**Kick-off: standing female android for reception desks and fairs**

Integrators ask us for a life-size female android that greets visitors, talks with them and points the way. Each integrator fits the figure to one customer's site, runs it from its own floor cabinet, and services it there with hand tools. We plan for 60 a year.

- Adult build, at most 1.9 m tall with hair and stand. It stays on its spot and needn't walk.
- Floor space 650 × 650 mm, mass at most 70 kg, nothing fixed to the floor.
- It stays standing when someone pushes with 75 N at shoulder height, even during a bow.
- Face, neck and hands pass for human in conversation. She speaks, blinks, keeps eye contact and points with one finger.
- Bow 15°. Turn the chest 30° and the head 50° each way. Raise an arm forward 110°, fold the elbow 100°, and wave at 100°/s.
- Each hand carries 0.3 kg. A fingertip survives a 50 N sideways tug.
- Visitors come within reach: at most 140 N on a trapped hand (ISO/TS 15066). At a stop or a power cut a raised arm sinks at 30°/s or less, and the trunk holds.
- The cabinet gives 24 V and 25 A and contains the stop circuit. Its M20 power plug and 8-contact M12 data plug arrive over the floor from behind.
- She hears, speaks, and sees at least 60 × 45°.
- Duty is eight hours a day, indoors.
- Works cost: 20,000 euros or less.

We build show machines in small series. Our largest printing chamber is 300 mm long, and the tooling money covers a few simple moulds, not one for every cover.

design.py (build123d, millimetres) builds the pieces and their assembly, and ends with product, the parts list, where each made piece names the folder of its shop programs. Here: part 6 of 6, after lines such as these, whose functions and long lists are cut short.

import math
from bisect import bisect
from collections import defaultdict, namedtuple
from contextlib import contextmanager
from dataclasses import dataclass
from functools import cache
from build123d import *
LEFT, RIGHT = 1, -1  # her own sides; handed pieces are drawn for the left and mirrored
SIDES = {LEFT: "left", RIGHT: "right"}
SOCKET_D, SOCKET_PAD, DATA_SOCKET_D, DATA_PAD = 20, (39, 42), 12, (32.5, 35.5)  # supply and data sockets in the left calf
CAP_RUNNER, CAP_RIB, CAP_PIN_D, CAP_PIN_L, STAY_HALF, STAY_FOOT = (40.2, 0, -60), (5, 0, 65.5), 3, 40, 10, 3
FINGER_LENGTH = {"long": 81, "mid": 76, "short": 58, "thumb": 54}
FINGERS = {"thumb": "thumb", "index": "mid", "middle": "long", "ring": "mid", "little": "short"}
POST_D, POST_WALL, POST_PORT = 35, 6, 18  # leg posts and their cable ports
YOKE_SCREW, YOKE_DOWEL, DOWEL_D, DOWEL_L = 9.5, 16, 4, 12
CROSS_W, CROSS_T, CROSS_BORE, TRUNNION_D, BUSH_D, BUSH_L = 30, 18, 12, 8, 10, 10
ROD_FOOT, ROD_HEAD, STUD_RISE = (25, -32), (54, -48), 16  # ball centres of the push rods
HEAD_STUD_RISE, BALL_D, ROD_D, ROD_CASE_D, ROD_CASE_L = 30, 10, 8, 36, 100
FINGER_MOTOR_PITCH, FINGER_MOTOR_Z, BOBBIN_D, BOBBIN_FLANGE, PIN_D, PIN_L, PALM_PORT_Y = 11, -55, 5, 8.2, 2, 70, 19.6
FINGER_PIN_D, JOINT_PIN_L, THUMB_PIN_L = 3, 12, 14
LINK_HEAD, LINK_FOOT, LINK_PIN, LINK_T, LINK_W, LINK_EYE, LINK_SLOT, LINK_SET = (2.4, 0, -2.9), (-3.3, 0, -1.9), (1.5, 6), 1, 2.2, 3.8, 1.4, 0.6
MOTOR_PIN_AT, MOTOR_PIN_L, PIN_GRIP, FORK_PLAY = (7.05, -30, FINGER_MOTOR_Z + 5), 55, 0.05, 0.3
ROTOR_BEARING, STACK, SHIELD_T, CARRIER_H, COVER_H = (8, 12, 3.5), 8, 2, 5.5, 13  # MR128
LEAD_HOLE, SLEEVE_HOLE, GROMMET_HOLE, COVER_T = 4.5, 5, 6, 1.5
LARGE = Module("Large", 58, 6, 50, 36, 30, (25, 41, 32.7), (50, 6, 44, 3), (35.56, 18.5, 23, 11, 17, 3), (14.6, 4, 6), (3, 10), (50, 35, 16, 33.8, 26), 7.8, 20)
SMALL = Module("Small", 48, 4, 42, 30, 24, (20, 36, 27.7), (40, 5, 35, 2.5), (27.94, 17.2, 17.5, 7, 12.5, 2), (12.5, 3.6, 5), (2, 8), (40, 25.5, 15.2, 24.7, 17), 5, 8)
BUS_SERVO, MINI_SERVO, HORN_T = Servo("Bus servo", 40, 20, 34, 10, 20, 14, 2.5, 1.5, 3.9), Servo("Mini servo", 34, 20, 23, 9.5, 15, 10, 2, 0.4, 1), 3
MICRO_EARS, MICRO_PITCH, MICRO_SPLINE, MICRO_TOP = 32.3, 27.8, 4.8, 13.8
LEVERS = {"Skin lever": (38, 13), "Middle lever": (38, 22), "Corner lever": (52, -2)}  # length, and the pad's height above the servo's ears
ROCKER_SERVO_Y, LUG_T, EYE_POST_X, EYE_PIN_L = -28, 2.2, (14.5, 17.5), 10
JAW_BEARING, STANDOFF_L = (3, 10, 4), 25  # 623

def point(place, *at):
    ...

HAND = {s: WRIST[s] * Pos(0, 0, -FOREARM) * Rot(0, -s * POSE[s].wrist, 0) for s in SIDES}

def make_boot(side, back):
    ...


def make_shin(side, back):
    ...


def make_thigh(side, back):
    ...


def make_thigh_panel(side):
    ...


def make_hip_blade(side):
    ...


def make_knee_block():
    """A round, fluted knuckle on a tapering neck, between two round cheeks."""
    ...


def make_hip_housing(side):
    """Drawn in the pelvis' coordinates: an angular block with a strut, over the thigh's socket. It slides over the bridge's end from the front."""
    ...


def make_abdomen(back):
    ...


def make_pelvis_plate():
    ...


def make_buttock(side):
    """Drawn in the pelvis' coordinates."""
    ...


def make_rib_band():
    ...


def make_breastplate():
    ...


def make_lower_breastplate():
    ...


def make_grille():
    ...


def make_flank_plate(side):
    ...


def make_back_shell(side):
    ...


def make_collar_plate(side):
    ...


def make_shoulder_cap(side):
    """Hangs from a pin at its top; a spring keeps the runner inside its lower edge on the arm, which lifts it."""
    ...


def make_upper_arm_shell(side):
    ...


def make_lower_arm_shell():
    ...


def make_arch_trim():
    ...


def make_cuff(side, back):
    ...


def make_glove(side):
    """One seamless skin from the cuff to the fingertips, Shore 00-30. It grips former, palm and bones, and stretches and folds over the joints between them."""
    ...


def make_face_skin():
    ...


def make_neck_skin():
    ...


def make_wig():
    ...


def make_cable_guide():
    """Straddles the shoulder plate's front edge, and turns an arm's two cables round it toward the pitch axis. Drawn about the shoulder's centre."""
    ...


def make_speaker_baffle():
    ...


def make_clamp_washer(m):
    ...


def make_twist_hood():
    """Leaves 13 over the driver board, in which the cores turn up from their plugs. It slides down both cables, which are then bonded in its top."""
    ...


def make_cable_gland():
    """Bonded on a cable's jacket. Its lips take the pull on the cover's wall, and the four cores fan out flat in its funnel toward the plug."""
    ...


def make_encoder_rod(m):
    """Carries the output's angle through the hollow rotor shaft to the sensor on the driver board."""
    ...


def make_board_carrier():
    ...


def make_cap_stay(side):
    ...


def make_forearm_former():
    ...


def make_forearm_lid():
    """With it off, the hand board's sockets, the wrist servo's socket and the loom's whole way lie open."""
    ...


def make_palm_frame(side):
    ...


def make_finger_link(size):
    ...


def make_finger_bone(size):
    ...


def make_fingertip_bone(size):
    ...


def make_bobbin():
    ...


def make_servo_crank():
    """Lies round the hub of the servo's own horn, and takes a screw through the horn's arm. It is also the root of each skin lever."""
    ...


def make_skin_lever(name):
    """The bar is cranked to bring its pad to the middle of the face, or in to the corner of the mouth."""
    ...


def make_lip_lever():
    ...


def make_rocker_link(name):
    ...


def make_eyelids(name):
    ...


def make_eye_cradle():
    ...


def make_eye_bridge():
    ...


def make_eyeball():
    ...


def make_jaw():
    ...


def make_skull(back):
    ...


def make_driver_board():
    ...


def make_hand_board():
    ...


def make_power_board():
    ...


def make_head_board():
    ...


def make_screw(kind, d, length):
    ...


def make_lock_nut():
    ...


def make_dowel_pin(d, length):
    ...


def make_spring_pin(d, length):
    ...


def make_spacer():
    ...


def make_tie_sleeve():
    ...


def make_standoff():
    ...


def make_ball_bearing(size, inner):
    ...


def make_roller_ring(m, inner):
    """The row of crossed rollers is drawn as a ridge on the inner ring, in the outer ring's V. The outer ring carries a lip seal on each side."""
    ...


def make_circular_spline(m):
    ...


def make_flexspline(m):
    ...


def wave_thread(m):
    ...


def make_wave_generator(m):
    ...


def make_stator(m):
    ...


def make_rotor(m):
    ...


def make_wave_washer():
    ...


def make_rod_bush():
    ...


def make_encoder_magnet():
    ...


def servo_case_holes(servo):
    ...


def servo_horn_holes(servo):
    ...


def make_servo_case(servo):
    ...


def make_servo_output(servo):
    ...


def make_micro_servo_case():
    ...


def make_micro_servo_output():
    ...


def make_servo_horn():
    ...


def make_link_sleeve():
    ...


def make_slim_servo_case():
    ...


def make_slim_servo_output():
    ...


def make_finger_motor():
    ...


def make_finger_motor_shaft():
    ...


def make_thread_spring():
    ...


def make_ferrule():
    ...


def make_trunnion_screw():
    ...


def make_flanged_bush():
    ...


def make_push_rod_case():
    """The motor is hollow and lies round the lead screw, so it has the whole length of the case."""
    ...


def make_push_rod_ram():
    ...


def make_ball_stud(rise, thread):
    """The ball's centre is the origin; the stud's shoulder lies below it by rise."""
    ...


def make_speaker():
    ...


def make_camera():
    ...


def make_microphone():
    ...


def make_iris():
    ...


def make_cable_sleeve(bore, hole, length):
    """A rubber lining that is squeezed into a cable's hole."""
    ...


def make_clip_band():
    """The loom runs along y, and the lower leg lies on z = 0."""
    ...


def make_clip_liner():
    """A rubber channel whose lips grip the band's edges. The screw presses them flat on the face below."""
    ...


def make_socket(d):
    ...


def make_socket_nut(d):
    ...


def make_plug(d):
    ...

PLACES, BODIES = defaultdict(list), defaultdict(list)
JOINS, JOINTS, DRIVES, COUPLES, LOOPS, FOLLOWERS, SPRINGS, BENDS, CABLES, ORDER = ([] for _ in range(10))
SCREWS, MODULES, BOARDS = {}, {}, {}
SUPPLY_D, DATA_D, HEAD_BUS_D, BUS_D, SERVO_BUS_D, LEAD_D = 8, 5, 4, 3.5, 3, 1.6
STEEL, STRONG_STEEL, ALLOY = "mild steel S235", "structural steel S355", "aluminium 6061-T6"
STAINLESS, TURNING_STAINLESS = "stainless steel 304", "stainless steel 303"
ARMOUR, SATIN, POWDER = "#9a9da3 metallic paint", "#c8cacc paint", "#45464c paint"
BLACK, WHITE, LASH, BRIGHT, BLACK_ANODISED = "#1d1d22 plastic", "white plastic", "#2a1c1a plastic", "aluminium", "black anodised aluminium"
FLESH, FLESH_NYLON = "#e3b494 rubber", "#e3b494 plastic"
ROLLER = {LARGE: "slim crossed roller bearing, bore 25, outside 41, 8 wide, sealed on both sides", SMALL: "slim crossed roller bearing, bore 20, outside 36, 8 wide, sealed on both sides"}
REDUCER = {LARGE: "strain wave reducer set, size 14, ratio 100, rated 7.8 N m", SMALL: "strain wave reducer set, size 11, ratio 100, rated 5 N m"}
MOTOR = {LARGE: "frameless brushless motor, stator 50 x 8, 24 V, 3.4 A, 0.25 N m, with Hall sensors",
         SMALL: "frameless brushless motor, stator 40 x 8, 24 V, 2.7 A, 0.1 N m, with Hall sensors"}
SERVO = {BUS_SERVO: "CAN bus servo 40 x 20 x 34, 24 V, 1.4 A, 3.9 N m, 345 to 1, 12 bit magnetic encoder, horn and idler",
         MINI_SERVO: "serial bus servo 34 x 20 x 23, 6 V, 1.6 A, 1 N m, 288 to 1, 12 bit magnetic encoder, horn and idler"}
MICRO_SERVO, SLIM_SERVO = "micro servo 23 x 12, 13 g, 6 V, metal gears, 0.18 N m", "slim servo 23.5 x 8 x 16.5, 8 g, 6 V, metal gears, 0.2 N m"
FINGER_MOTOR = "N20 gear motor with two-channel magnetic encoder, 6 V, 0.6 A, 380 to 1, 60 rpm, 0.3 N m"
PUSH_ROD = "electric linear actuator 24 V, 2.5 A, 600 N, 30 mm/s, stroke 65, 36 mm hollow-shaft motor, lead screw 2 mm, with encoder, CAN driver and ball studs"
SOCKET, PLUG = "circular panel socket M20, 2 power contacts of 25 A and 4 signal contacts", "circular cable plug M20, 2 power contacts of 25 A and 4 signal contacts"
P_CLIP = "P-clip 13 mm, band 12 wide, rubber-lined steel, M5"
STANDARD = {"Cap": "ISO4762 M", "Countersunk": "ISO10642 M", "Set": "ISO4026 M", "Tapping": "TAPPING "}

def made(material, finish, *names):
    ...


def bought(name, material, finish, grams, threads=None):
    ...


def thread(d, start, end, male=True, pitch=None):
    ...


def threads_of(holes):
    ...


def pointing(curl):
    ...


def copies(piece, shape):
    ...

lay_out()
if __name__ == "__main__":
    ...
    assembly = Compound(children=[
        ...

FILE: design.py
        *copies("Small clamp washer", make_clamp_washer(SMALL)),  # Small clamp washer
        *copies("Small encoder rod", make_encoder_rod(SMALL)),  # Small encoder rod
        *copies("Shin front left", make_shin(LEFT, back=False)),  # Shin front left
        *copies("Shin back left", make_shin(LEFT, back=True)),  # Shin back left
        *copies("Thigh front left", make_thigh(LEFT, back=False)),  # Thigh front left
        *copies("Boot front left", make_boot(LEFT, back=False)),  # Boot front left
        *copies("Boot back left", make_boot(LEFT, back=True)),  # Boot back left
        *copies("Cuff front left", make_cuff(LEFT, back=False)),  # Cuff front left
        *copies("Cuff back left", make_cuff(LEFT, back=True)),  # Cuff back left
        *copies("Thigh back left", make_thigh(LEFT, back=True)),  # Thigh back left
        *copies("Thigh panel left", make_thigh_panel(LEFT)),  # Thigh panel left
        *copies("Hip blade left", make_hip_blade(LEFT)),  # Hip blade left
        *copies("Buttock left", make_buttock(LEFT)),  # Buttock left
        *copies("Upper arm shell left", make_upper_arm_shell(LEFT)),  # Upper arm shell left
        *copies("Back shell left", make_back_shell(LEFT)),  # Back shell left
        *copies("Flank plate left", make_flank_plate(LEFT)),  # Flank plate left
        *copies("Collar plate left", make_collar_plate(LEFT)),  # Collar plate left
        *copies("Shoulder cap left", make_shoulder_cap(LEFT)),  # Shoulder cap left
        *copies("Cap stay left", make_cap_stay(LEFT)),  # Cap stay left
        *copies("Hip housing left", make_hip_housing(LEFT)),  # Hip housing left
        *copies("Palm frame left", make_palm_frame(LEFT)),  # Palm frame left
        *copies("Glove left", make_glove(LEFT)),  # Glove left
        *copies("Shin front right", make_shin(RIGHT, back=False)),  # Shin front right
        *copies("Shin back right", make_shin(RIGHT, back=True)),  # Shin back right
        *copies("Thigh front right", make_thigh(RIGHT, back=False)),  # Thigh front right
        *copies("Boot front right", make_boot(RIGHT, back=False)),  # Boot front right
        *copies("Boot back right", make_boot(RIGHT, back=True)),  # Boot back right
        *copies("Cuff front right", make_cuff(RIGHT, back=False)),  # Cuff front right
        *copies("Cuff back right", make_cuff(RIGHT, back=True)),  # Cuff back right
        *copies("Thigh back right", make_thigh(RIGHT, back=True)),  # Thigh back right
        *copies("Thigh panel right", make_thigh_panel(RIGHT)),  # Thigh panel right
        *copies("Hip blade right", make_hip_blade(RIGHT)),  # Hip blade right
        *copies("Buttock right", make_buttock(RIGHT)),  # Buttock right
        *copies("Upper arm shell right", make_upper_arm_shell(RIGHT)),  # Upper arm shell right
        *copies("Back shell right", make_back_shell(RIGHT)),  # Back shell right
        *copies("Flank plate right", make_flank_plate(RIGHT)),  # Flank plate right
        *copies("Collar plate right", make_collar_plate(RIGHT)),  # Collar plate right
        *copies("Shoulder cap right", make_shoulder_cap(RIGHT)),  # Shoulder cap right
        *copies("Cap stay right", make_cap_stay(RIGHT)),  # Cap stay right
        *copies("Hip housing right", make_hip_housing(RIGHT)),  # Hip housing right
        *copies("Palm frame right", make_palm_frame(RIGHT)),  # Palm frame right
        *copies("Glove right", make_glove(RIGHT)),  # Glove right
        *copies("Arch trim", make_arch_trim()),  # Arch trim
        *copies("Lower arm shell", make_lower_arm_shell()),  # Lower arm shell
        *copies("Lower breastplate", make_lower_breastplate()),  # Lower breastplate
        *copies("Breastplate", make_breastplate()),  # Breastplate
        *copies("Pelvis plate", make_pelvis_plate()),  # Pelvis plate
        *copies("Rib band", make_rib_band()),  # Rib band
        *copies("Abdomen cover", make_abdomen(back=False)),  # Abdomen cover
        *copies("Lumbar cover", make_abdomen(back=True)),  # Lumbar cover
        *copies("Knee block", make_knee_block()),  # Knee block
        *copies("Grille", make_grille()),  # Grille
        *copies("Speaker baffle", make_speaker_baffle()),  # Speaker baffle
        *copies("Board carrier", make_board_carrier()),  # Board carrier
        *copies("Forearm former", make_forearm_former()),  # Forearm former
        *copies("Bobbin", make_bobbin()),  # Bobbin
        *copies("Eye bridge", make_eye_bridge()),  # Eye bridge
        *copies("Eye cradle", make_eye_cradle()),  # Eye cradle
        *copies("Servo crank", make_servo_crank()),  # Servo crank
        *copies("Skin lever", make_skin_lever("Skin lever")),  # Skin lever
        *copies("Middle lever", make_skin_lever("Middle lever")),  # Middle lever
        *copies("Corner lever", make_skin_lever("Corner lever")),  # Corner lever
        *copies("Lip lever", make_lip_lever()),  # Lip lever
        *copies("Jaw", make_jaw()),  # Jaw
        *copies("Face skull", make_skull(back=False)),  # Face skull
        *copies("Rear skull", make_skull(back=True)),  # Rear skull
        *copies("Link eye pitch", make_rocker_link("eye pitch")),  # Link eye pitch
        *copies("Link lower lids", make_rocker_link("lower lids")),  # Link lower lids
        *copies("Link upper lids", make_rocker_link("upper lids")),  # Link upper lids
        *copies("Finger bone long", make_finger_bone("long")),  # Finger bone long
        *copies("Fingertip bone long", make_fingertip_bone("long")),  # Fingertip bone long
        *copies("Finger link long", make_finger_link("long")),  # Finger link long
        *copies("Finger bone mid", make_finger_bone("mid")),  # Finger bone mid
        *copies("Fingertip bone mid", make_fingertip_bone("mid")),  # Fingertip bone mid
        *copies("Finger link mid", make_finger_link("mid")),  # Finger link mid
        *copies("Finger bone short", make_finger_bone("short")),  # Finger bone short
        *copies("Fingertip bone short", make_fingertip_bone("short")),  # Fingertip bone short
        *copies("Finger link short", make_finger_link("short")),  # Finger link short
        *copies("Finger bone thumb", make_finger_bone("thumb")),  # Finger bone thumb
        *copies("Fingertip bone thumb", make_fingertip_bone("thumb")),  # Fingertip bone thumb
        *copies("Finger link thumb", make_finger_link("thumb")),  # Finger link thumb
        *copies("Forearm lid", make_forearm_lid()),  # Forearm lid
        *copies("Face skin", make_face_skin()),  # Face skin
        *copies("Neck skin", make_neck_skin()),  # Neck skin
        *copies("Eyeball", make_eyeball()),  # Eyeball
        *copies("Upper eyelids", make_eyelids("upper lids")),  # Upper eyelids
        *copies("Lower eyelids", make_eyelids("lower lids")),  # Lower eyelids
        *copies("Driver board", make_driver_board()),  # Driver board
        *copies("Hand board", make_hand_board()),  # Hand board
        *copies("Power board", make_power_board()),  # Power board
        *copies("Head board", make_head_board()),  # Head board
        *copies("Large crossed roller outer ring", make_roller_ring(LARGE, inner=False)),  # Large crossed roller outer ring
        *copies("Large crossed roller inner ring", make_roller_ring(LARGE, inner=True)),  # Large crossed roller inner ring
        *copies("Large circular spline", make_circular_spline(LARGE)),  # Large circular spline
        *copies("Large flexspline", make_flexspline(LARGE)),  # Large flexspline
        *copies("Large wave generator", make_wave_generator(LARGE)),  # Large wave generator
        *copies("Large stator", make_stator(LARGE)),  # Large stator
        *copies("Large rotor", make_rotor(LARGE)),  # Large rotor
        *copies("Small crossed roller outer ring", make_roller_ring(SMALL, inner=False)),  # Small crossed roller outer ring
        *copies("Small crossed roller inner ring", make_roller_ring(SMALL, inner=True)),  # Small crossed roller inner ring
        *copies("Small circular spline", make_circular_spline(SMALL)),  # Small circular spline
        *copies("Small flexspline", make_flexspline(SMALL)),  # Small flexspline
        *copies("Small wave generator", make_wave_generator(SMALL)),  # Small wave generator
        *copies("Small stator", make_stator(SMALL)),  # Small stator
        *copies("Small rotor", make_rotor(SMALL)),  # Small rotor
        *copies("Rotor bearing outer ring", make_ball_bearing(ROTOR_BEARING, inner=False)),  # Rotor bearing outer ring
        *copies("Jaw bearing outer ring", make_ball_bearing(JAW_BEARING, inner=False)),  # Jaw bearing outer ring
        *copies("Rotor bearing inner ring", make_ball_bearing(ROTOR_BEARING, inner=True)),  # Rotor bearing inner ring
        *copies("Jaw bearing inner ring", make_ball_bearing(JAW_BEARING, inner=True)),  # Jaw bearing inner ring
        *copies("Encoder magnet", make_encoder_magnet()),  # Encoder magnet
        *copies("Wave washer", make_wave_washer()),  # Wave washer
        *copies("Rod bush", make_rod_bush()),  # Rod bush
        *copies("Bus servo case", make_servo_case(BUS_SERVO)),  # Bus servo case
        *copies("Bus servo output", make_servo_output(BUS_SERVO)),  # Bus servo output
        *copies("Mini servo case", make_servo_case(MINI_SERVO)),  # Mini servo case

        *copies("Mini servo output", make_servo_output(MINI_SERVO)),  # Mini servo output
        *copies("Micro servo case", make_micro_servo_case()),  # Micro servo case
        *copies("Micro servo output", make_micro_servo_output()),  # Micro servo output
        *copies("Servo horn", make_servo_horn()),  # Servo horn
        *copies("Slim servo case", make_slim_servo_case()),  # Slim servo case
        *copies("Slim servo output", make_slim_servo_output()),  # Slim servo output
        *copies("Finger motor", make_finger_motor()),  # Finger motor
        *copies("Finger motor shaft", make_finger_motor_shaft()),  # Finger motor shaft
        *copies("Push rod case", make_push_rod_case()),  # Push rod case
        *copies("Push rod ram", make_push_rod_ram()),  # Push rod ram
        *copies("Push rod foot stud", make_ball_stud(STUD_RISE, 9)),  # Push rod foot stud
        *copies("Push rod head stud", make_ball_stud(HEAD_STUD_RISE, 15)),  # Push rod head stud
        *copies("Trunnion screw", make_trunnion_screw()),  # Trunnion screw
        *copies("Flanged bush", make_flanged_bush()),  # Flanged bush
        *copies("Loudspeaker", make_speaker()),  # Loudspeaker
        *copies("Camera", make_camera()),  # Camera
        *copies("Microphone", make_microphone()),  # Microphone
        *copies("Iris", make_iris()),  # Iris
        *copies("Socket", make_socket(SOCKET_D)),  # Socket
        *copies("Socket nut", make_socket_nut(SOCKET_D)),  # Socket nut
        *copies("Plug", make_plug(SOCKET_D)),  # Plug
        *copies("Data socket", make_socket(DATA_SOCKET_D)),  # Data socket
        *copies("Data socket nut", make_socket_nut(DATA_SOCKET_D)),  # Data socket nut
        *copies("Data plug", make_plug(DATA_SOCKET_D)),  # Data plug
        *copies("Wig", make_wig()),  # Wig
        *copies("Spacer", make_spacer()),  # Spacer
        *copies("Standoff", make_standoff()),  # Standoff
        *copies("Tie sleeve", make_tie_sleeve()),  # Tie sleeve
        *copies("Link sleeve", make_link_sleeve()),  # Link sleeve
        *copies("Post sleeve", make_cable_sleeve(16, POST_PORT, 7)),  # Post sleeve
        *copies("Neck sleeve", make_cable_sleeve(4.5, GROMMET_HOLE, 19)),  # Neck sleeve
        *copies("Cable sleeve", make_cable_sleeve(BUS_D, SLEEVE_HOLE, 5)),  # Cable sleeve
        *copies("Blanking plug", make_cable_sleeve(0, SLEEVE_HOLE, 5)),  # Blanking plug
        *copies("Clip band", make_clip_band()),  # Clip band
        *copies("Clip liner", make_clip_liner()),  # Clip liner
        *copies("Twist hood", make_twist_hood()),  # Twist hood
        *copies("Cable gland", make_cable_gland()),  # Cable gland
        *copies("Cable guide", make_cable_guide()),  # Cable guide
        *copies("Lock nut", make_lock_nut()),  # Lock nut
        *copies("Thread spring", make_thread_spring()),  # Thread spring
        *copies("Ferrule", make_ferrule()),  # Ferrule
        *copies("Knuckle pin", make_dowel_pin(FINGER_PIN_D, PIN_L)),  # Knuckle pin
        *copies("Guide pin", make_dowel_pin(PIN_D, PIN_L)),  # Guide pin
        *copies("Thumb pin", make_dowel_pin(FINGER_PIN_D, THUMB_PIN_L)),  # Thumb pin
        *copies("Motor pin", make_dowel_pin(PIN_D, MOTOR_PIN_L)),  # Motor pin
        *copies("Finger pin", make_dowel_pin(FINGER_PIN_D, JOINT_PIN_L)),  # Finger pin
        *copies("Eye pin", make_dowel_pin(PIN_D, EYE_PIN_L)),  # Eye pin
        *copies("Cap pin", make_dowel_pin(CAP_PIN_D, CAP_PIN_L)),  # Cap pin
        *copies("Spring pin 1.5x6", make_spring_pin(*LINK_PIN)),  # Spring pin 1.5x6
        *copies("Spring pin 2x8", make_spring_pin(*SMALL.pin)),  # Spring pin 2x8
        *copies("Spring pin 3x10", make_spring_pin(*LARGE.pin)),  # Spring pin 3x10
        *copies("Spring pin 4x12", make_spring_pin(DOWEL_D, DOWEL_L)),  # Spring pin 4x12
        *copies("Cap screw M2x5", make_screw("Cap", 2, 5)),  # Cap screw M2x5
        *copies("Cap screw M2x6", make_screw("Cap", 2, 6)),  # Cap screw M2x6
        *copies("Cap screw M2x8", make_screw("Cap", 2, 8)),  # Cap screw M2x8
        *copies("Cap screw M2x10", make_screw("Cap", 2, 10)),  # Cap screw M2x10
        *copies("Cap screw M2x20", make_screw("Cap", 2, 20)),  # Cap screw M2x20
        *copies("Cap screw M2.5x6", make_screw("Cap", 2.5, 6)),  # Cap screw M2.5x6
        *copies("Cap screw M2.5x10", make_screw("Cap", 2.5, 10)),  # Cap screw M2.5x10
        *copies("Cap screw M2.5x16", make_screw("Cap", 2.5, 16)),  # Cap screw M2.5x16
        *copies("Cap screw M3x6", make_screw("Cap", 3, 6)),  # Cap screw M3x6
        *copies("Cap screw M3x8", make_screw("Cap", 3, 8)),  # Cap screw M3x8
        *copies("Cap screw M3x10", make_screw("Cap", 3, 10)),  # Cap screw M3x10
        *copies("Cap screw M3x12", make_screw("Cap", 3, 12)),  # Cap screw M3x12
        *copies("Cap screw M3x16", make_screw("Cap", 3, 16)),  # Cap screw M3x16
        *copies("Cap screw M4x14", make_screw("Cap", 4, 14)),  # Cap screw M4x14
        *copies("Cap screw M5x8", make_screw("Cap", 5, 8)),  # Cap screw M5x8
        *copies("Cap screw M5x16", make_screw("Cap", 5, 16)),  # Cap screw M5x16
        *copies("Cap screw M6x16", make_screw("Cap", 6, 16)),  # Cap screw M6x16
        *copies("Cap screw M6x20", make_screw("Cap", 6, 20)),  # Cap screw M6x20
        *copies("Countersunk screw M2x6", make_screw("Countersunk", 2, 6)),  # Countersunk screw M2x6
        *copies("Countersunk screw M2.5x8", make_screw("Countersunk", 2.5, 8)),  # Countersunk screw M2.5x8
        *copies("Countersunk screw M2.5x16", make_screw("Countersunk", 2.5, 16)),  # Countersunk screw M2.5x16
        *copies("Countersunk screw M3x8", make_screw("Countersunk", 3, 8)),  # Countersunk screw M3x8
        *copies("Countersunk screw M3x10", make_screw("Countersunk", 3, 10)),  # Countersunk screw M3x10
        *copies("Countersunk screw M3x12", make_screw("Countersunk", 3, 12)),  # Countersunk screw M3x12
        *copies("Countersunk screw M3x20", make_screw("Countersunk", 3, 20)),  # Countersunk screw M3x20
        *copies("Countersunk screw M4x12", make_screw("Countersunk", 4, 12)),  # Countersunk screw M4x12
        *copies("Countersunk screw M8x18", make_screw("Countersunk", 8, 18)),  # Countersunk screw M8x18
        *copies("Set screw M2x4", make_screw("Set", 2, 4)),  # Set screw M2x4
        *copies("Set screw M2.5x3", make_screw("Set", 2.5, 3)),  # Set screw M2.5x3
        *copies("Tapping screw 2.2x4.5", make_screw("Tapping", 2.2, 4.5)),  # Tapping screw 2.2x4.5
        *copies("Tapping screw 2.2x6.5", make_screw("Tapping", 2.2, 6.5)),  # Tapping screw 2.2x6.5
        *copies("Tapping screw 2.2x9.5", make_screw("Tapping", 2.2, 9.5)),  # Tapping screw 2.2x9.5
        *copies("Tapping screw 2.9x13", make_screw("Tapping", 2.9, 13)),  # Tapping screw 2.9x13
        *copies("Tapping screw 4.2x19", make_screw("Tapping", 4.2, 19)),  # Tapping screw 4.2x19
        *copies("Tapping screw 4.2x50", make_screw("Tapping", 4.2, 50)),  # Tapping screw 4.2x50
        *copies("Tapping screw 4.2x60", make_screw("Tapping", 4.2, 60)),  # Tapping screw 4.2x60
    ])

    product = {
        "name": "Female exhibition android",
        "yearly": 60,
        "pieces": {
            **made(STEEL, POWDER, "Base plate", "Foot flange", "Hip flange", "Pelvis bridge", "Spine", "Leg post left", "Leg post right"),
            **made(ALLOY, BLACK_ANODISED, "Waist yoke", "Waist cross", "Waist platform", "Chest floor", "Chest front plate", "Chest back plate",
                   "Shoulder plate", "Neck deck", "Tube head", "Arm tube", "Forearm cheek", "Turn plate", "Spindle", "Neck foot", "Neck gimbal", "Head base",
                   "Head plate left", "Head plate right", "Large gear housing", "Large motor housing", "Tube foot", "Bearing retainer"),
            **made(ALLOY, BRIGHT, "Hip disc", "Large output hub", "Large end shield", "Large end cover", "Small gear housing",
                   "Small motor housing", "Small output hub", "Small end shield", "Small end cover"),
            **made(STRONG_STEEL, "blackened steel", "Shoulder bracket", "Arm link", "Elbow bracket", "Forearm link"),
            **made("spring steel", "blackened steel", "Cap spring"),
            **made(STAINLESS, "stainless steel", "Thread spring", *(f"Finger link {size}" for size in FINGER_LENGTH)),
            **made(TURNING_STAINLESS, "stainless steel", "Large rotor shaft", "Small rotor shaft"),
            **made(STAINLESS, "stainless steel", "Large clamp washer", "Large encoder rod", "Small clamp washer", "Small encoder rod", "Horn washer"),
            **made("ABS", ARMOUR, "Shin front left", "Shin back left", "Shin front right", "Shin back right"),
            **made("PA12", ARMOUR, "Boot front left", "Boot back left", "Cuff front left", "Cuff back left", "Thigh back left", "Thigh panel left", "Hip blade left",
                   "Buttock left", "Upper arm shell left", "Back shell left", "Boot front right", "Boot back right", "Cuff front right",
                   "Cuff back right", "Thigh back right", "Thigh panel right", "Hip blade right", "Buttock right", "Upper arm shell right", "Back shell right",
                   "Thigh front left", "Thigh front right", "Lower arm shell", "Lower breastplate", "Breastplate"),
            **made("PA12", SATIN, "Pelvis plate", "Collar plate left", "Shoulder cap left", "Collar plate right", "Shoulder cap right", "Arch trim", "Rib band",
                   "Flank plate left", "Flank plate right"),
            **made("PA12", BLACK, "Cap stay left", "Hip housing left", "Cap stay right", "Hip housing right", "Abdomen cover", "Lumbar cover", "Knee block",
                   "Grille", "Speaker baffle", "Board carrier", "Rear skull", "Twist hood", "Cable gland", "Cable guide"),
            **made("PA12", FLESH_NYLON, "Palm frame left", "Palm frame right", *(f"{link} bone {size}" for link in ("Finger", "Fingertip") for size in FINGER_LENGTH)),
            **made("silicone", FLESH, "Glove left", "Glove right", "Face skin", "Neck skin"),
            **made("PA12", WHITE, "Forearm former", "Forearm lid", "Bobbin", "Eye bridge", "Eye cradle", "Servo crank", *LEVERS, "Lip lever", "Jaw", "Face skull",
                   "Link eye pitch", "Link lower lids", "Link upper lids"),
            **made("resin", WHITE, "Eyeball"),
            **made("resin", LASH, "Upper eyelids", "Lower eyelids"),
            **made("FR4", "green", "Driver board", "Hand board", "Power board", "Head board"),
            "Large crossed roller outer ring": bought(ROLLER[LARGE], "steel", "bright steel", 29),
            "Large crossed roller inner ring": bought(ROLLER[LARGE], "steel", "bright steel", 21),
            "Large circular spline": bought(REDUCER[LARGE], "steel", "bright steel", 45),
            "Large flexspline": bought(REDUCER[LARGE], "steel", "bright steel", 18),
            "Large wave generator": bought(REDUCER[LARGE], "steel", "bright steel", 27, threads_of(wave_thread(LARGE))),
            "Large stator": bought(MOTOR[LARGE], "steel", "copper", 85),
            "Large rotor": bought(MOTOR[LARGE], "steel", "bright steel", 33),
            "Small crossed roller outer ring": bought(ROLLER[SMALL], "steel", "bright steel", 24),
            "Small crossed roller inner ring": bought(ROLLER[SMALL], "steel", "bright steel", 16),
            "Small circular spline": bought(REDUCER[SMALL], "steel", "bright steel", 25),
            "Small flexspline": bought(REDUCER[SMALL], "steel", "bright steel", 10),
            "Small wave generator": bought(REDUCER[SMALL], "steel", "bright steel", 15, threads_of(wave_thread(SMALL))),
            "Small stator": bought(MOTOR[SMALL], "steel", "copper", 61),
            "Small rotor": bought(MOTOR[SMALL], "steel", "bright steel", 22),
            "Rotor bearing outer ring": bought("sealed ball bearing MR128-2RS, 8 x 12 x 3.5", "bearing steel", "bright steel", 0.6),
            "Jaw bearing outer ring": {"bought": "BEARING 623"},
            "Rotor bearing inner ring": bought("sealed ball bearing MR128-2RS, 8 x 12 x 3.5", "bearing steel", "bright steel", 0.4),
            "Jaw bearing inner ring": {"bought": "BEARING 623"},
            "Encoder magnet": bought("diametric ring magnet 6 x 2 x 2.5", "neodymium", "nickel", 0.5),
            "Bus servo case": bought(SERVO[BUS_SERVO], "aluminium", BLACK, 66, threads_of(servo_case_holes(BUS_SERVO))),
            "Bus servo output": bought(SERVO[BUS_SERVO], "aluminium", BRIGHT, 8, threads_of(servo_horn_holes(BUS_SERVO))),
            "Mini servo case": bought(SERVO[MINI_SERVO], "aluminium", BLACK, 21, threads_of(servo_case_holes(MINI_SERVO))),
            "Mini servo output": bought(SERVO[MINI_SERVO], "aluminium", BRIGHT, 3, threads_of(servo_horn_holes(MINI_SERVO))),
            "Micro servo case": bought(MICRO_SERVO, "pa6, glass-filled", BLACK, 12.7),
            "Micro servo output": bought(MICRO_SERVO, "brass", "brass", 0.5, [thread(2, MICRO_TOP, MICRO_TOP - 4.5, male=False)]),
            "Servo horn": bought("single-arm horn for a 4.8 mm spline of 21 teeth, as supplied with the servo", "pa6", WHITE, 0.2),
            "Slim servo case": bought(SLIM_SERVO, "aluminium", BLACK, 7.6),
            "Slim servo output": bought(SLIM_SERVO, "steel", "steel", 0.4),
            "Finger motor": bought(FINGER_MOTOR, "steel", "zinc steel", 10),
            "Finger motor shaft": bought(FINGER_MOTOR, "steel", "steel", 0.8),
            "Push rod case": bought(PUSH_ROD, "aluminium", BLACK_ANODISED, 390),
            "Push rod ram": bought(PUSH_ROD, "stainless steel", "chrome", 50),
            "Push rod foot stud": bought(PUSH_ROD, "steel", "zinc steel", 11, [thread(5, -STUD_RISE, -STUD_RISE - 9)]),
            "Push rod head stud": bought(PUSH_ROD, "steel", "zinc steel", 15, [thread(5, -HEAD_STUD_RISE, -HEAD_STUD_RISE - 15)]),
            "Trunnion screw": bought("hexagon socket fitting screw, shoulder 8 f9 x 10, thread M6, class 12.9", "alloy steel 12.9", "blackened steel", 11, [thread(6, -BUSH_L, -BUSH_L - 11)]),
            "Flanged bush": bought("polymer collar bush, bore 8, outside 10, 7.5 long", "filled pa6 with solid lubricant", "dark grey plastic", 0.5),
            "Loudspeaker": bought("full-range loudspeaker, 50 mm, 8 ohm, 2 W", "zinc steel", "light grey plastic", 32),
            "Camera": bought("USB camera module 20 x 20 with M12 lens, 5 V", "plastic", BLACK, 9),
            "Microphone": bought("electret microphone, 9.7 mm, omnidirectional", "aluminium", BLACK, 0.7),
            "Iris": bought("doll iris cabochon 12 mm", "acrylic", "#24140e plastic", 0.1),
            "Socket": bought(SOCKET, "zinc", "nickel", 18, [thread(SOCKET_D, 0, 13, pitch=1)]),
            "Socket nut": bought("panel nut M20 x 1", "brass", "nickel", 3, [thread(SOCKET_D, 0, 2, male=False, pitch=1)]),
            "Plug": bought(PLUG, "zinc", "nickel", 35, [thread(SOCKET_D, 8.5, 13, male=False, pitch=1)]),
            "Data socket": bought("circular panel socket M12, 8 contacts, screened", "zinc", "nickel", 9, [thread(DATA_SOCKET_D, 0, 13, pitch=1)]),
            "Data socket nut": bought("panel nut M12 x 1", "brass", "nickel", 1.4, [thread(DATA_SOCKET_D, 0, 2, male=False, pitch=1)]),
            "Data plug": bought("circular cable plug M12, 8 contacts, screened", "zinc", "nickel", 18, [thread(DATA_SOCKET_D, 8.5, 13, male=False, pitch=1)]),
            "Wig": bought("bob wig with fringe, on an elastic cap", "fabric", "#17131a plastic", 160),
            "Spacer": bought("spacer sleeve 3.2 x 6 x 6, nylon", "nylon", WHITE, 0.15),
            "Standoff": bought("hexagon standoff M3 x 25, female-female, 5.5 across flats, brass", "brass", "brass", 4, [thread(3, 0, STANDOFF_L, male=False)]),
            "Tie sleeve": bought("spacer sleeve 4.4 x 5 x 34, brass", "brass", "brass", 1.3),
            "Link sleeve": bought("spacer sleeve 2.25 x 3 x 2.4, brass", "brass", "brass", 0.06),
            "Ferrule": bought("crimp stop for 0.5 mm line, 3 x 2, copper", "copper", "copper", 0.12),
            "Spring pin 1.5x6": bought("slotted spring pin ISO 8752, 1.5 x 6", "spring steel", "blackened steel", 0.05),
            "Spring pin 2x8": bought("slotted spring pin ISO 8752, 2 x 8", "spring steel", "blackened steel", 0.12),
            "Spring pin 3x10": bought("slotted spring pin ISO 8752, 3 x 10", "spring steel", "blackened steel", 0.35),
            "Spring pin 4x12": bought("slotted spring pin ISO 8752, 4 x 12", "spring steel", "blackened steel", 0.75),
            "Wave washer": bought("wave washer for a 12 mm bearing, 11.8 x 10 x 0.15, 0.9 high when free", "spring steel", "blackened steel", 0.04) | {"flexible": True},
            "Rod bush": bought("polymer plain bush, bore 2, outside 3.5, 3 long", "filled pa6 with solid lubricant", "dark grey plastic", 0.03),
            "Post sleeve": bought("rubber cable sleeve grommet, bore 16, for an 18 mm hole, 7 long", "rubber", "black rubber", 0.5),
            "Clip band": bought(P_CLIP, "zinc steel", "zinc steel", 6.1),
            "Clip liner": bought(P_CLIP, "rubber", "black rubber", 1.4) | {"flexible": True},
            "Neck sleeve": bought("rubber cable sleeve grommet, bore 4.5, for a 6 mm hole, 19 long", "rubber", "black rubber", 0.3),
            "Cable sleeve": bought("rubber cable sleeve grommet, bore 3.5, for a 5 mm hole, 5 long", "rubber", "black rubber", 0.1),
            "Blanking plug": bought("rubber blanking plug for a 5 mm hole, 5 long", "rubber", "black rubber", 0.13),
            "Lock nut": {"bought": "ISO7040 M5"},
            "Knuckle pin": {"bought": "ISO2338 3x70"},
            "Guide pin": {"bought": "ISO2338 2x70"},
            "Thumb pin": {"bought": "ISO2338 3x14"},
            "Motor pin": {"bought": "ISO2338 2x55"},
            "Finger pin": {"bought": "ISO2338 3x12"},
            "Eye pin": {"bought": "ISO2338 2x10"},
            "Cap pin": {"bought": "ISO2338 3x40"},
            **{name: {"bought": f"{STANDARD[kind]}{d}x{length}", "finish": "blackened steel"} for name, (kind, d, length) in SCREWS.items()},
        },
        "bodies": BODIES,
        "joins": JOINS,  # sintered holes for pins are reamed by hand as these are fitted
        "joints": JOINTS,
        "loops": LOOPS,
        "couples": COUPLES,
        "followers": FOLLOWERS,
        "springs": SPRINGS,
        "drives": DRIVES,
        "bends": BENDS,
        "tools": [{"on": f"Palm frame {side}-1", "at": list(point(HAND[s], -s * 15, 0, -60)), "payload_kg": 0.3} for s, side in SIDES.items()],
        # Supply: 24 V, 25 A from the floor box, behind its 25 A breaker, on two cores of 2.5 mm2 through the plug in the left calf to the power board.
        # Four thin cores in the same cable bring CAN, feed the coil of the 30 A relay K1, and report the drive rail.
        # Stop: the button works the floor box's two-channel safety relay, which is reset by hand. It closes K1 dry and then its own contactor through a
        # precharge resistor, and won't start if the rail shows that either has stuck. At a stop or a power cut both open, and K1's back contact puts the
        # rail on 1 ohm: the motors brake through their bridges' diodes, and a raised arm sinks at about 22 degrees a second. The push rods lock themselves.
        # Fused branches, each with CAN. At peak torque and full speed a large module takes 2.4 A from the rail, and a small one 1.3 A:
        #   waist, 7 A for 6.4: the yaw module and both push rods, which have their own drivers and encoders; 0.5 mm2 to each;
        #   each shoulder, 6.3 A for 4.8: the pitch and roll modules; 0.5 mm2;
        #   each arm, 6.3 A for 5.4: the twist and elbow modules, then the forearm servo and the hand board, whose converter limits itself; 0.5 mm2;
        #   head, 8 A for 7.8: three neck servos on 0.34 mm2 and the head board on 0.75 mm2.
        # The controller shares out 25 A among the branches by the drivers' current limits.
        # Each module's driver board has a 3.8 A bridge for its 3.4 A or 2.7 A motor, reads its Hall sensors, and senses the output's angle.
        # Past 80 degrees the cuff comes within a finger's 25 of the upper arm: there the elbow's driver holds its motor to 1 A and 30 degrees a second,
        # which is 3 N m, or 68 N at the link's edge against the 140 N that a hand may take (ISO/TS 15066), and backs off if it meets anything.
        # The rib band passes within a finger's 25 of the abdomen's plates: the push rods back off if their current rises 0.3 A above what the move needs, 80 N at the band.
        # Hand board: 6 V, 5 A for the 1.6 A wrist servo and five bridges, each held to 0.5 A. One loom reaches the finger motors and both channels of
        # their encoders; at each start the fingers open gently to their stops, where the count is zeroed.
        # Head board: three rails of 6 V, 5 A, one for each seven face servos of 0.7 A and one for the jaw servo and the controller; each servo has its own lead.
        # Power board: 5 V, 2 A behind a 1 A fuse for the loudspeakers' amplifier. The second floor cable brings USB for the camera, and the sound in and out.
        # Cables are drawn in with their contacts crimped on, and the keyed housings are clipped on beyond the last hole. Those that start at one plug are
        # one spliced loom. Housings, the waist loom's braid, and the ties on both sides of each cable's slack in arms and neck are not drawn
        "cables": CABLES,
        "order": ORDER,
        "show": [
            {"move": {"waist yaw": -18, "neck yaw": 20, "left eye": 12, "right eye": 12, "left brow": -6, "right brow": 6, "right shoulder pitch": 55, "right shoulder roll": 20,
                      "right arm twist": 40, "right elbow": 85, "right forearm twist": -75}, "seconds": 1.3},
            {"move": {"right arm twist": 10, "right wrist": 18, "neck roll": 5, "waist roll": 4, "jaw": 7, "lower lip": 15, "upper lip": 4,
                      "left mouth corner": -6, "right mouth corner": 6, "left cheek": -5, "right cheek": 5}, "seconds": 0.5},
            {"move": {"right arm twist": 42, "right wrist": -8, "neck roll": -4, "waist roll": -3, "jaw": 0, "lower lip": 0, "upper lip": 0, "upper lids": 30, "lower lids": -10},
             "seconds": 0.5},
            {"move": {"waist yaw": 12, "waist roll": 0, "neck yaw": 31, "neck roll": 0, "upper lids": 0, "lower lids": 0, "jaw": 6, "frown": 4,
                      "left shoulder pitch": 32, "left shoulder roll": 18, "left arm twist": 15, "left elbow": 25, "left forearm twist": 95, "left wrist": -22, **pointing(30),
                      "right shoulder pitch": 20, "right shoulder roll": 0, "right arm twist": 0, "right elbow": 60, "right forearm twist": 0, "right wrist": 0},
             "seconds": 1.4},
            {"move": {"waist yaw": -8, "waist pitch": 10, "neck yaw": 15, "neck pitch": 10, "eye pitch": 10, "left eye": 0, "right eye": 0, "jaw": 0,
                      "right forearm twist": 50, **pointing(0)}, "seconds": 1.1},
            {"move": {entry["joint"]: 0 for entry in DRIVES if entry["joint"].split()[-1] not in FINGERS}, "seconds": 1.2},
        ],
        "spec": {"grams": 60000, "volts": 24},
    }
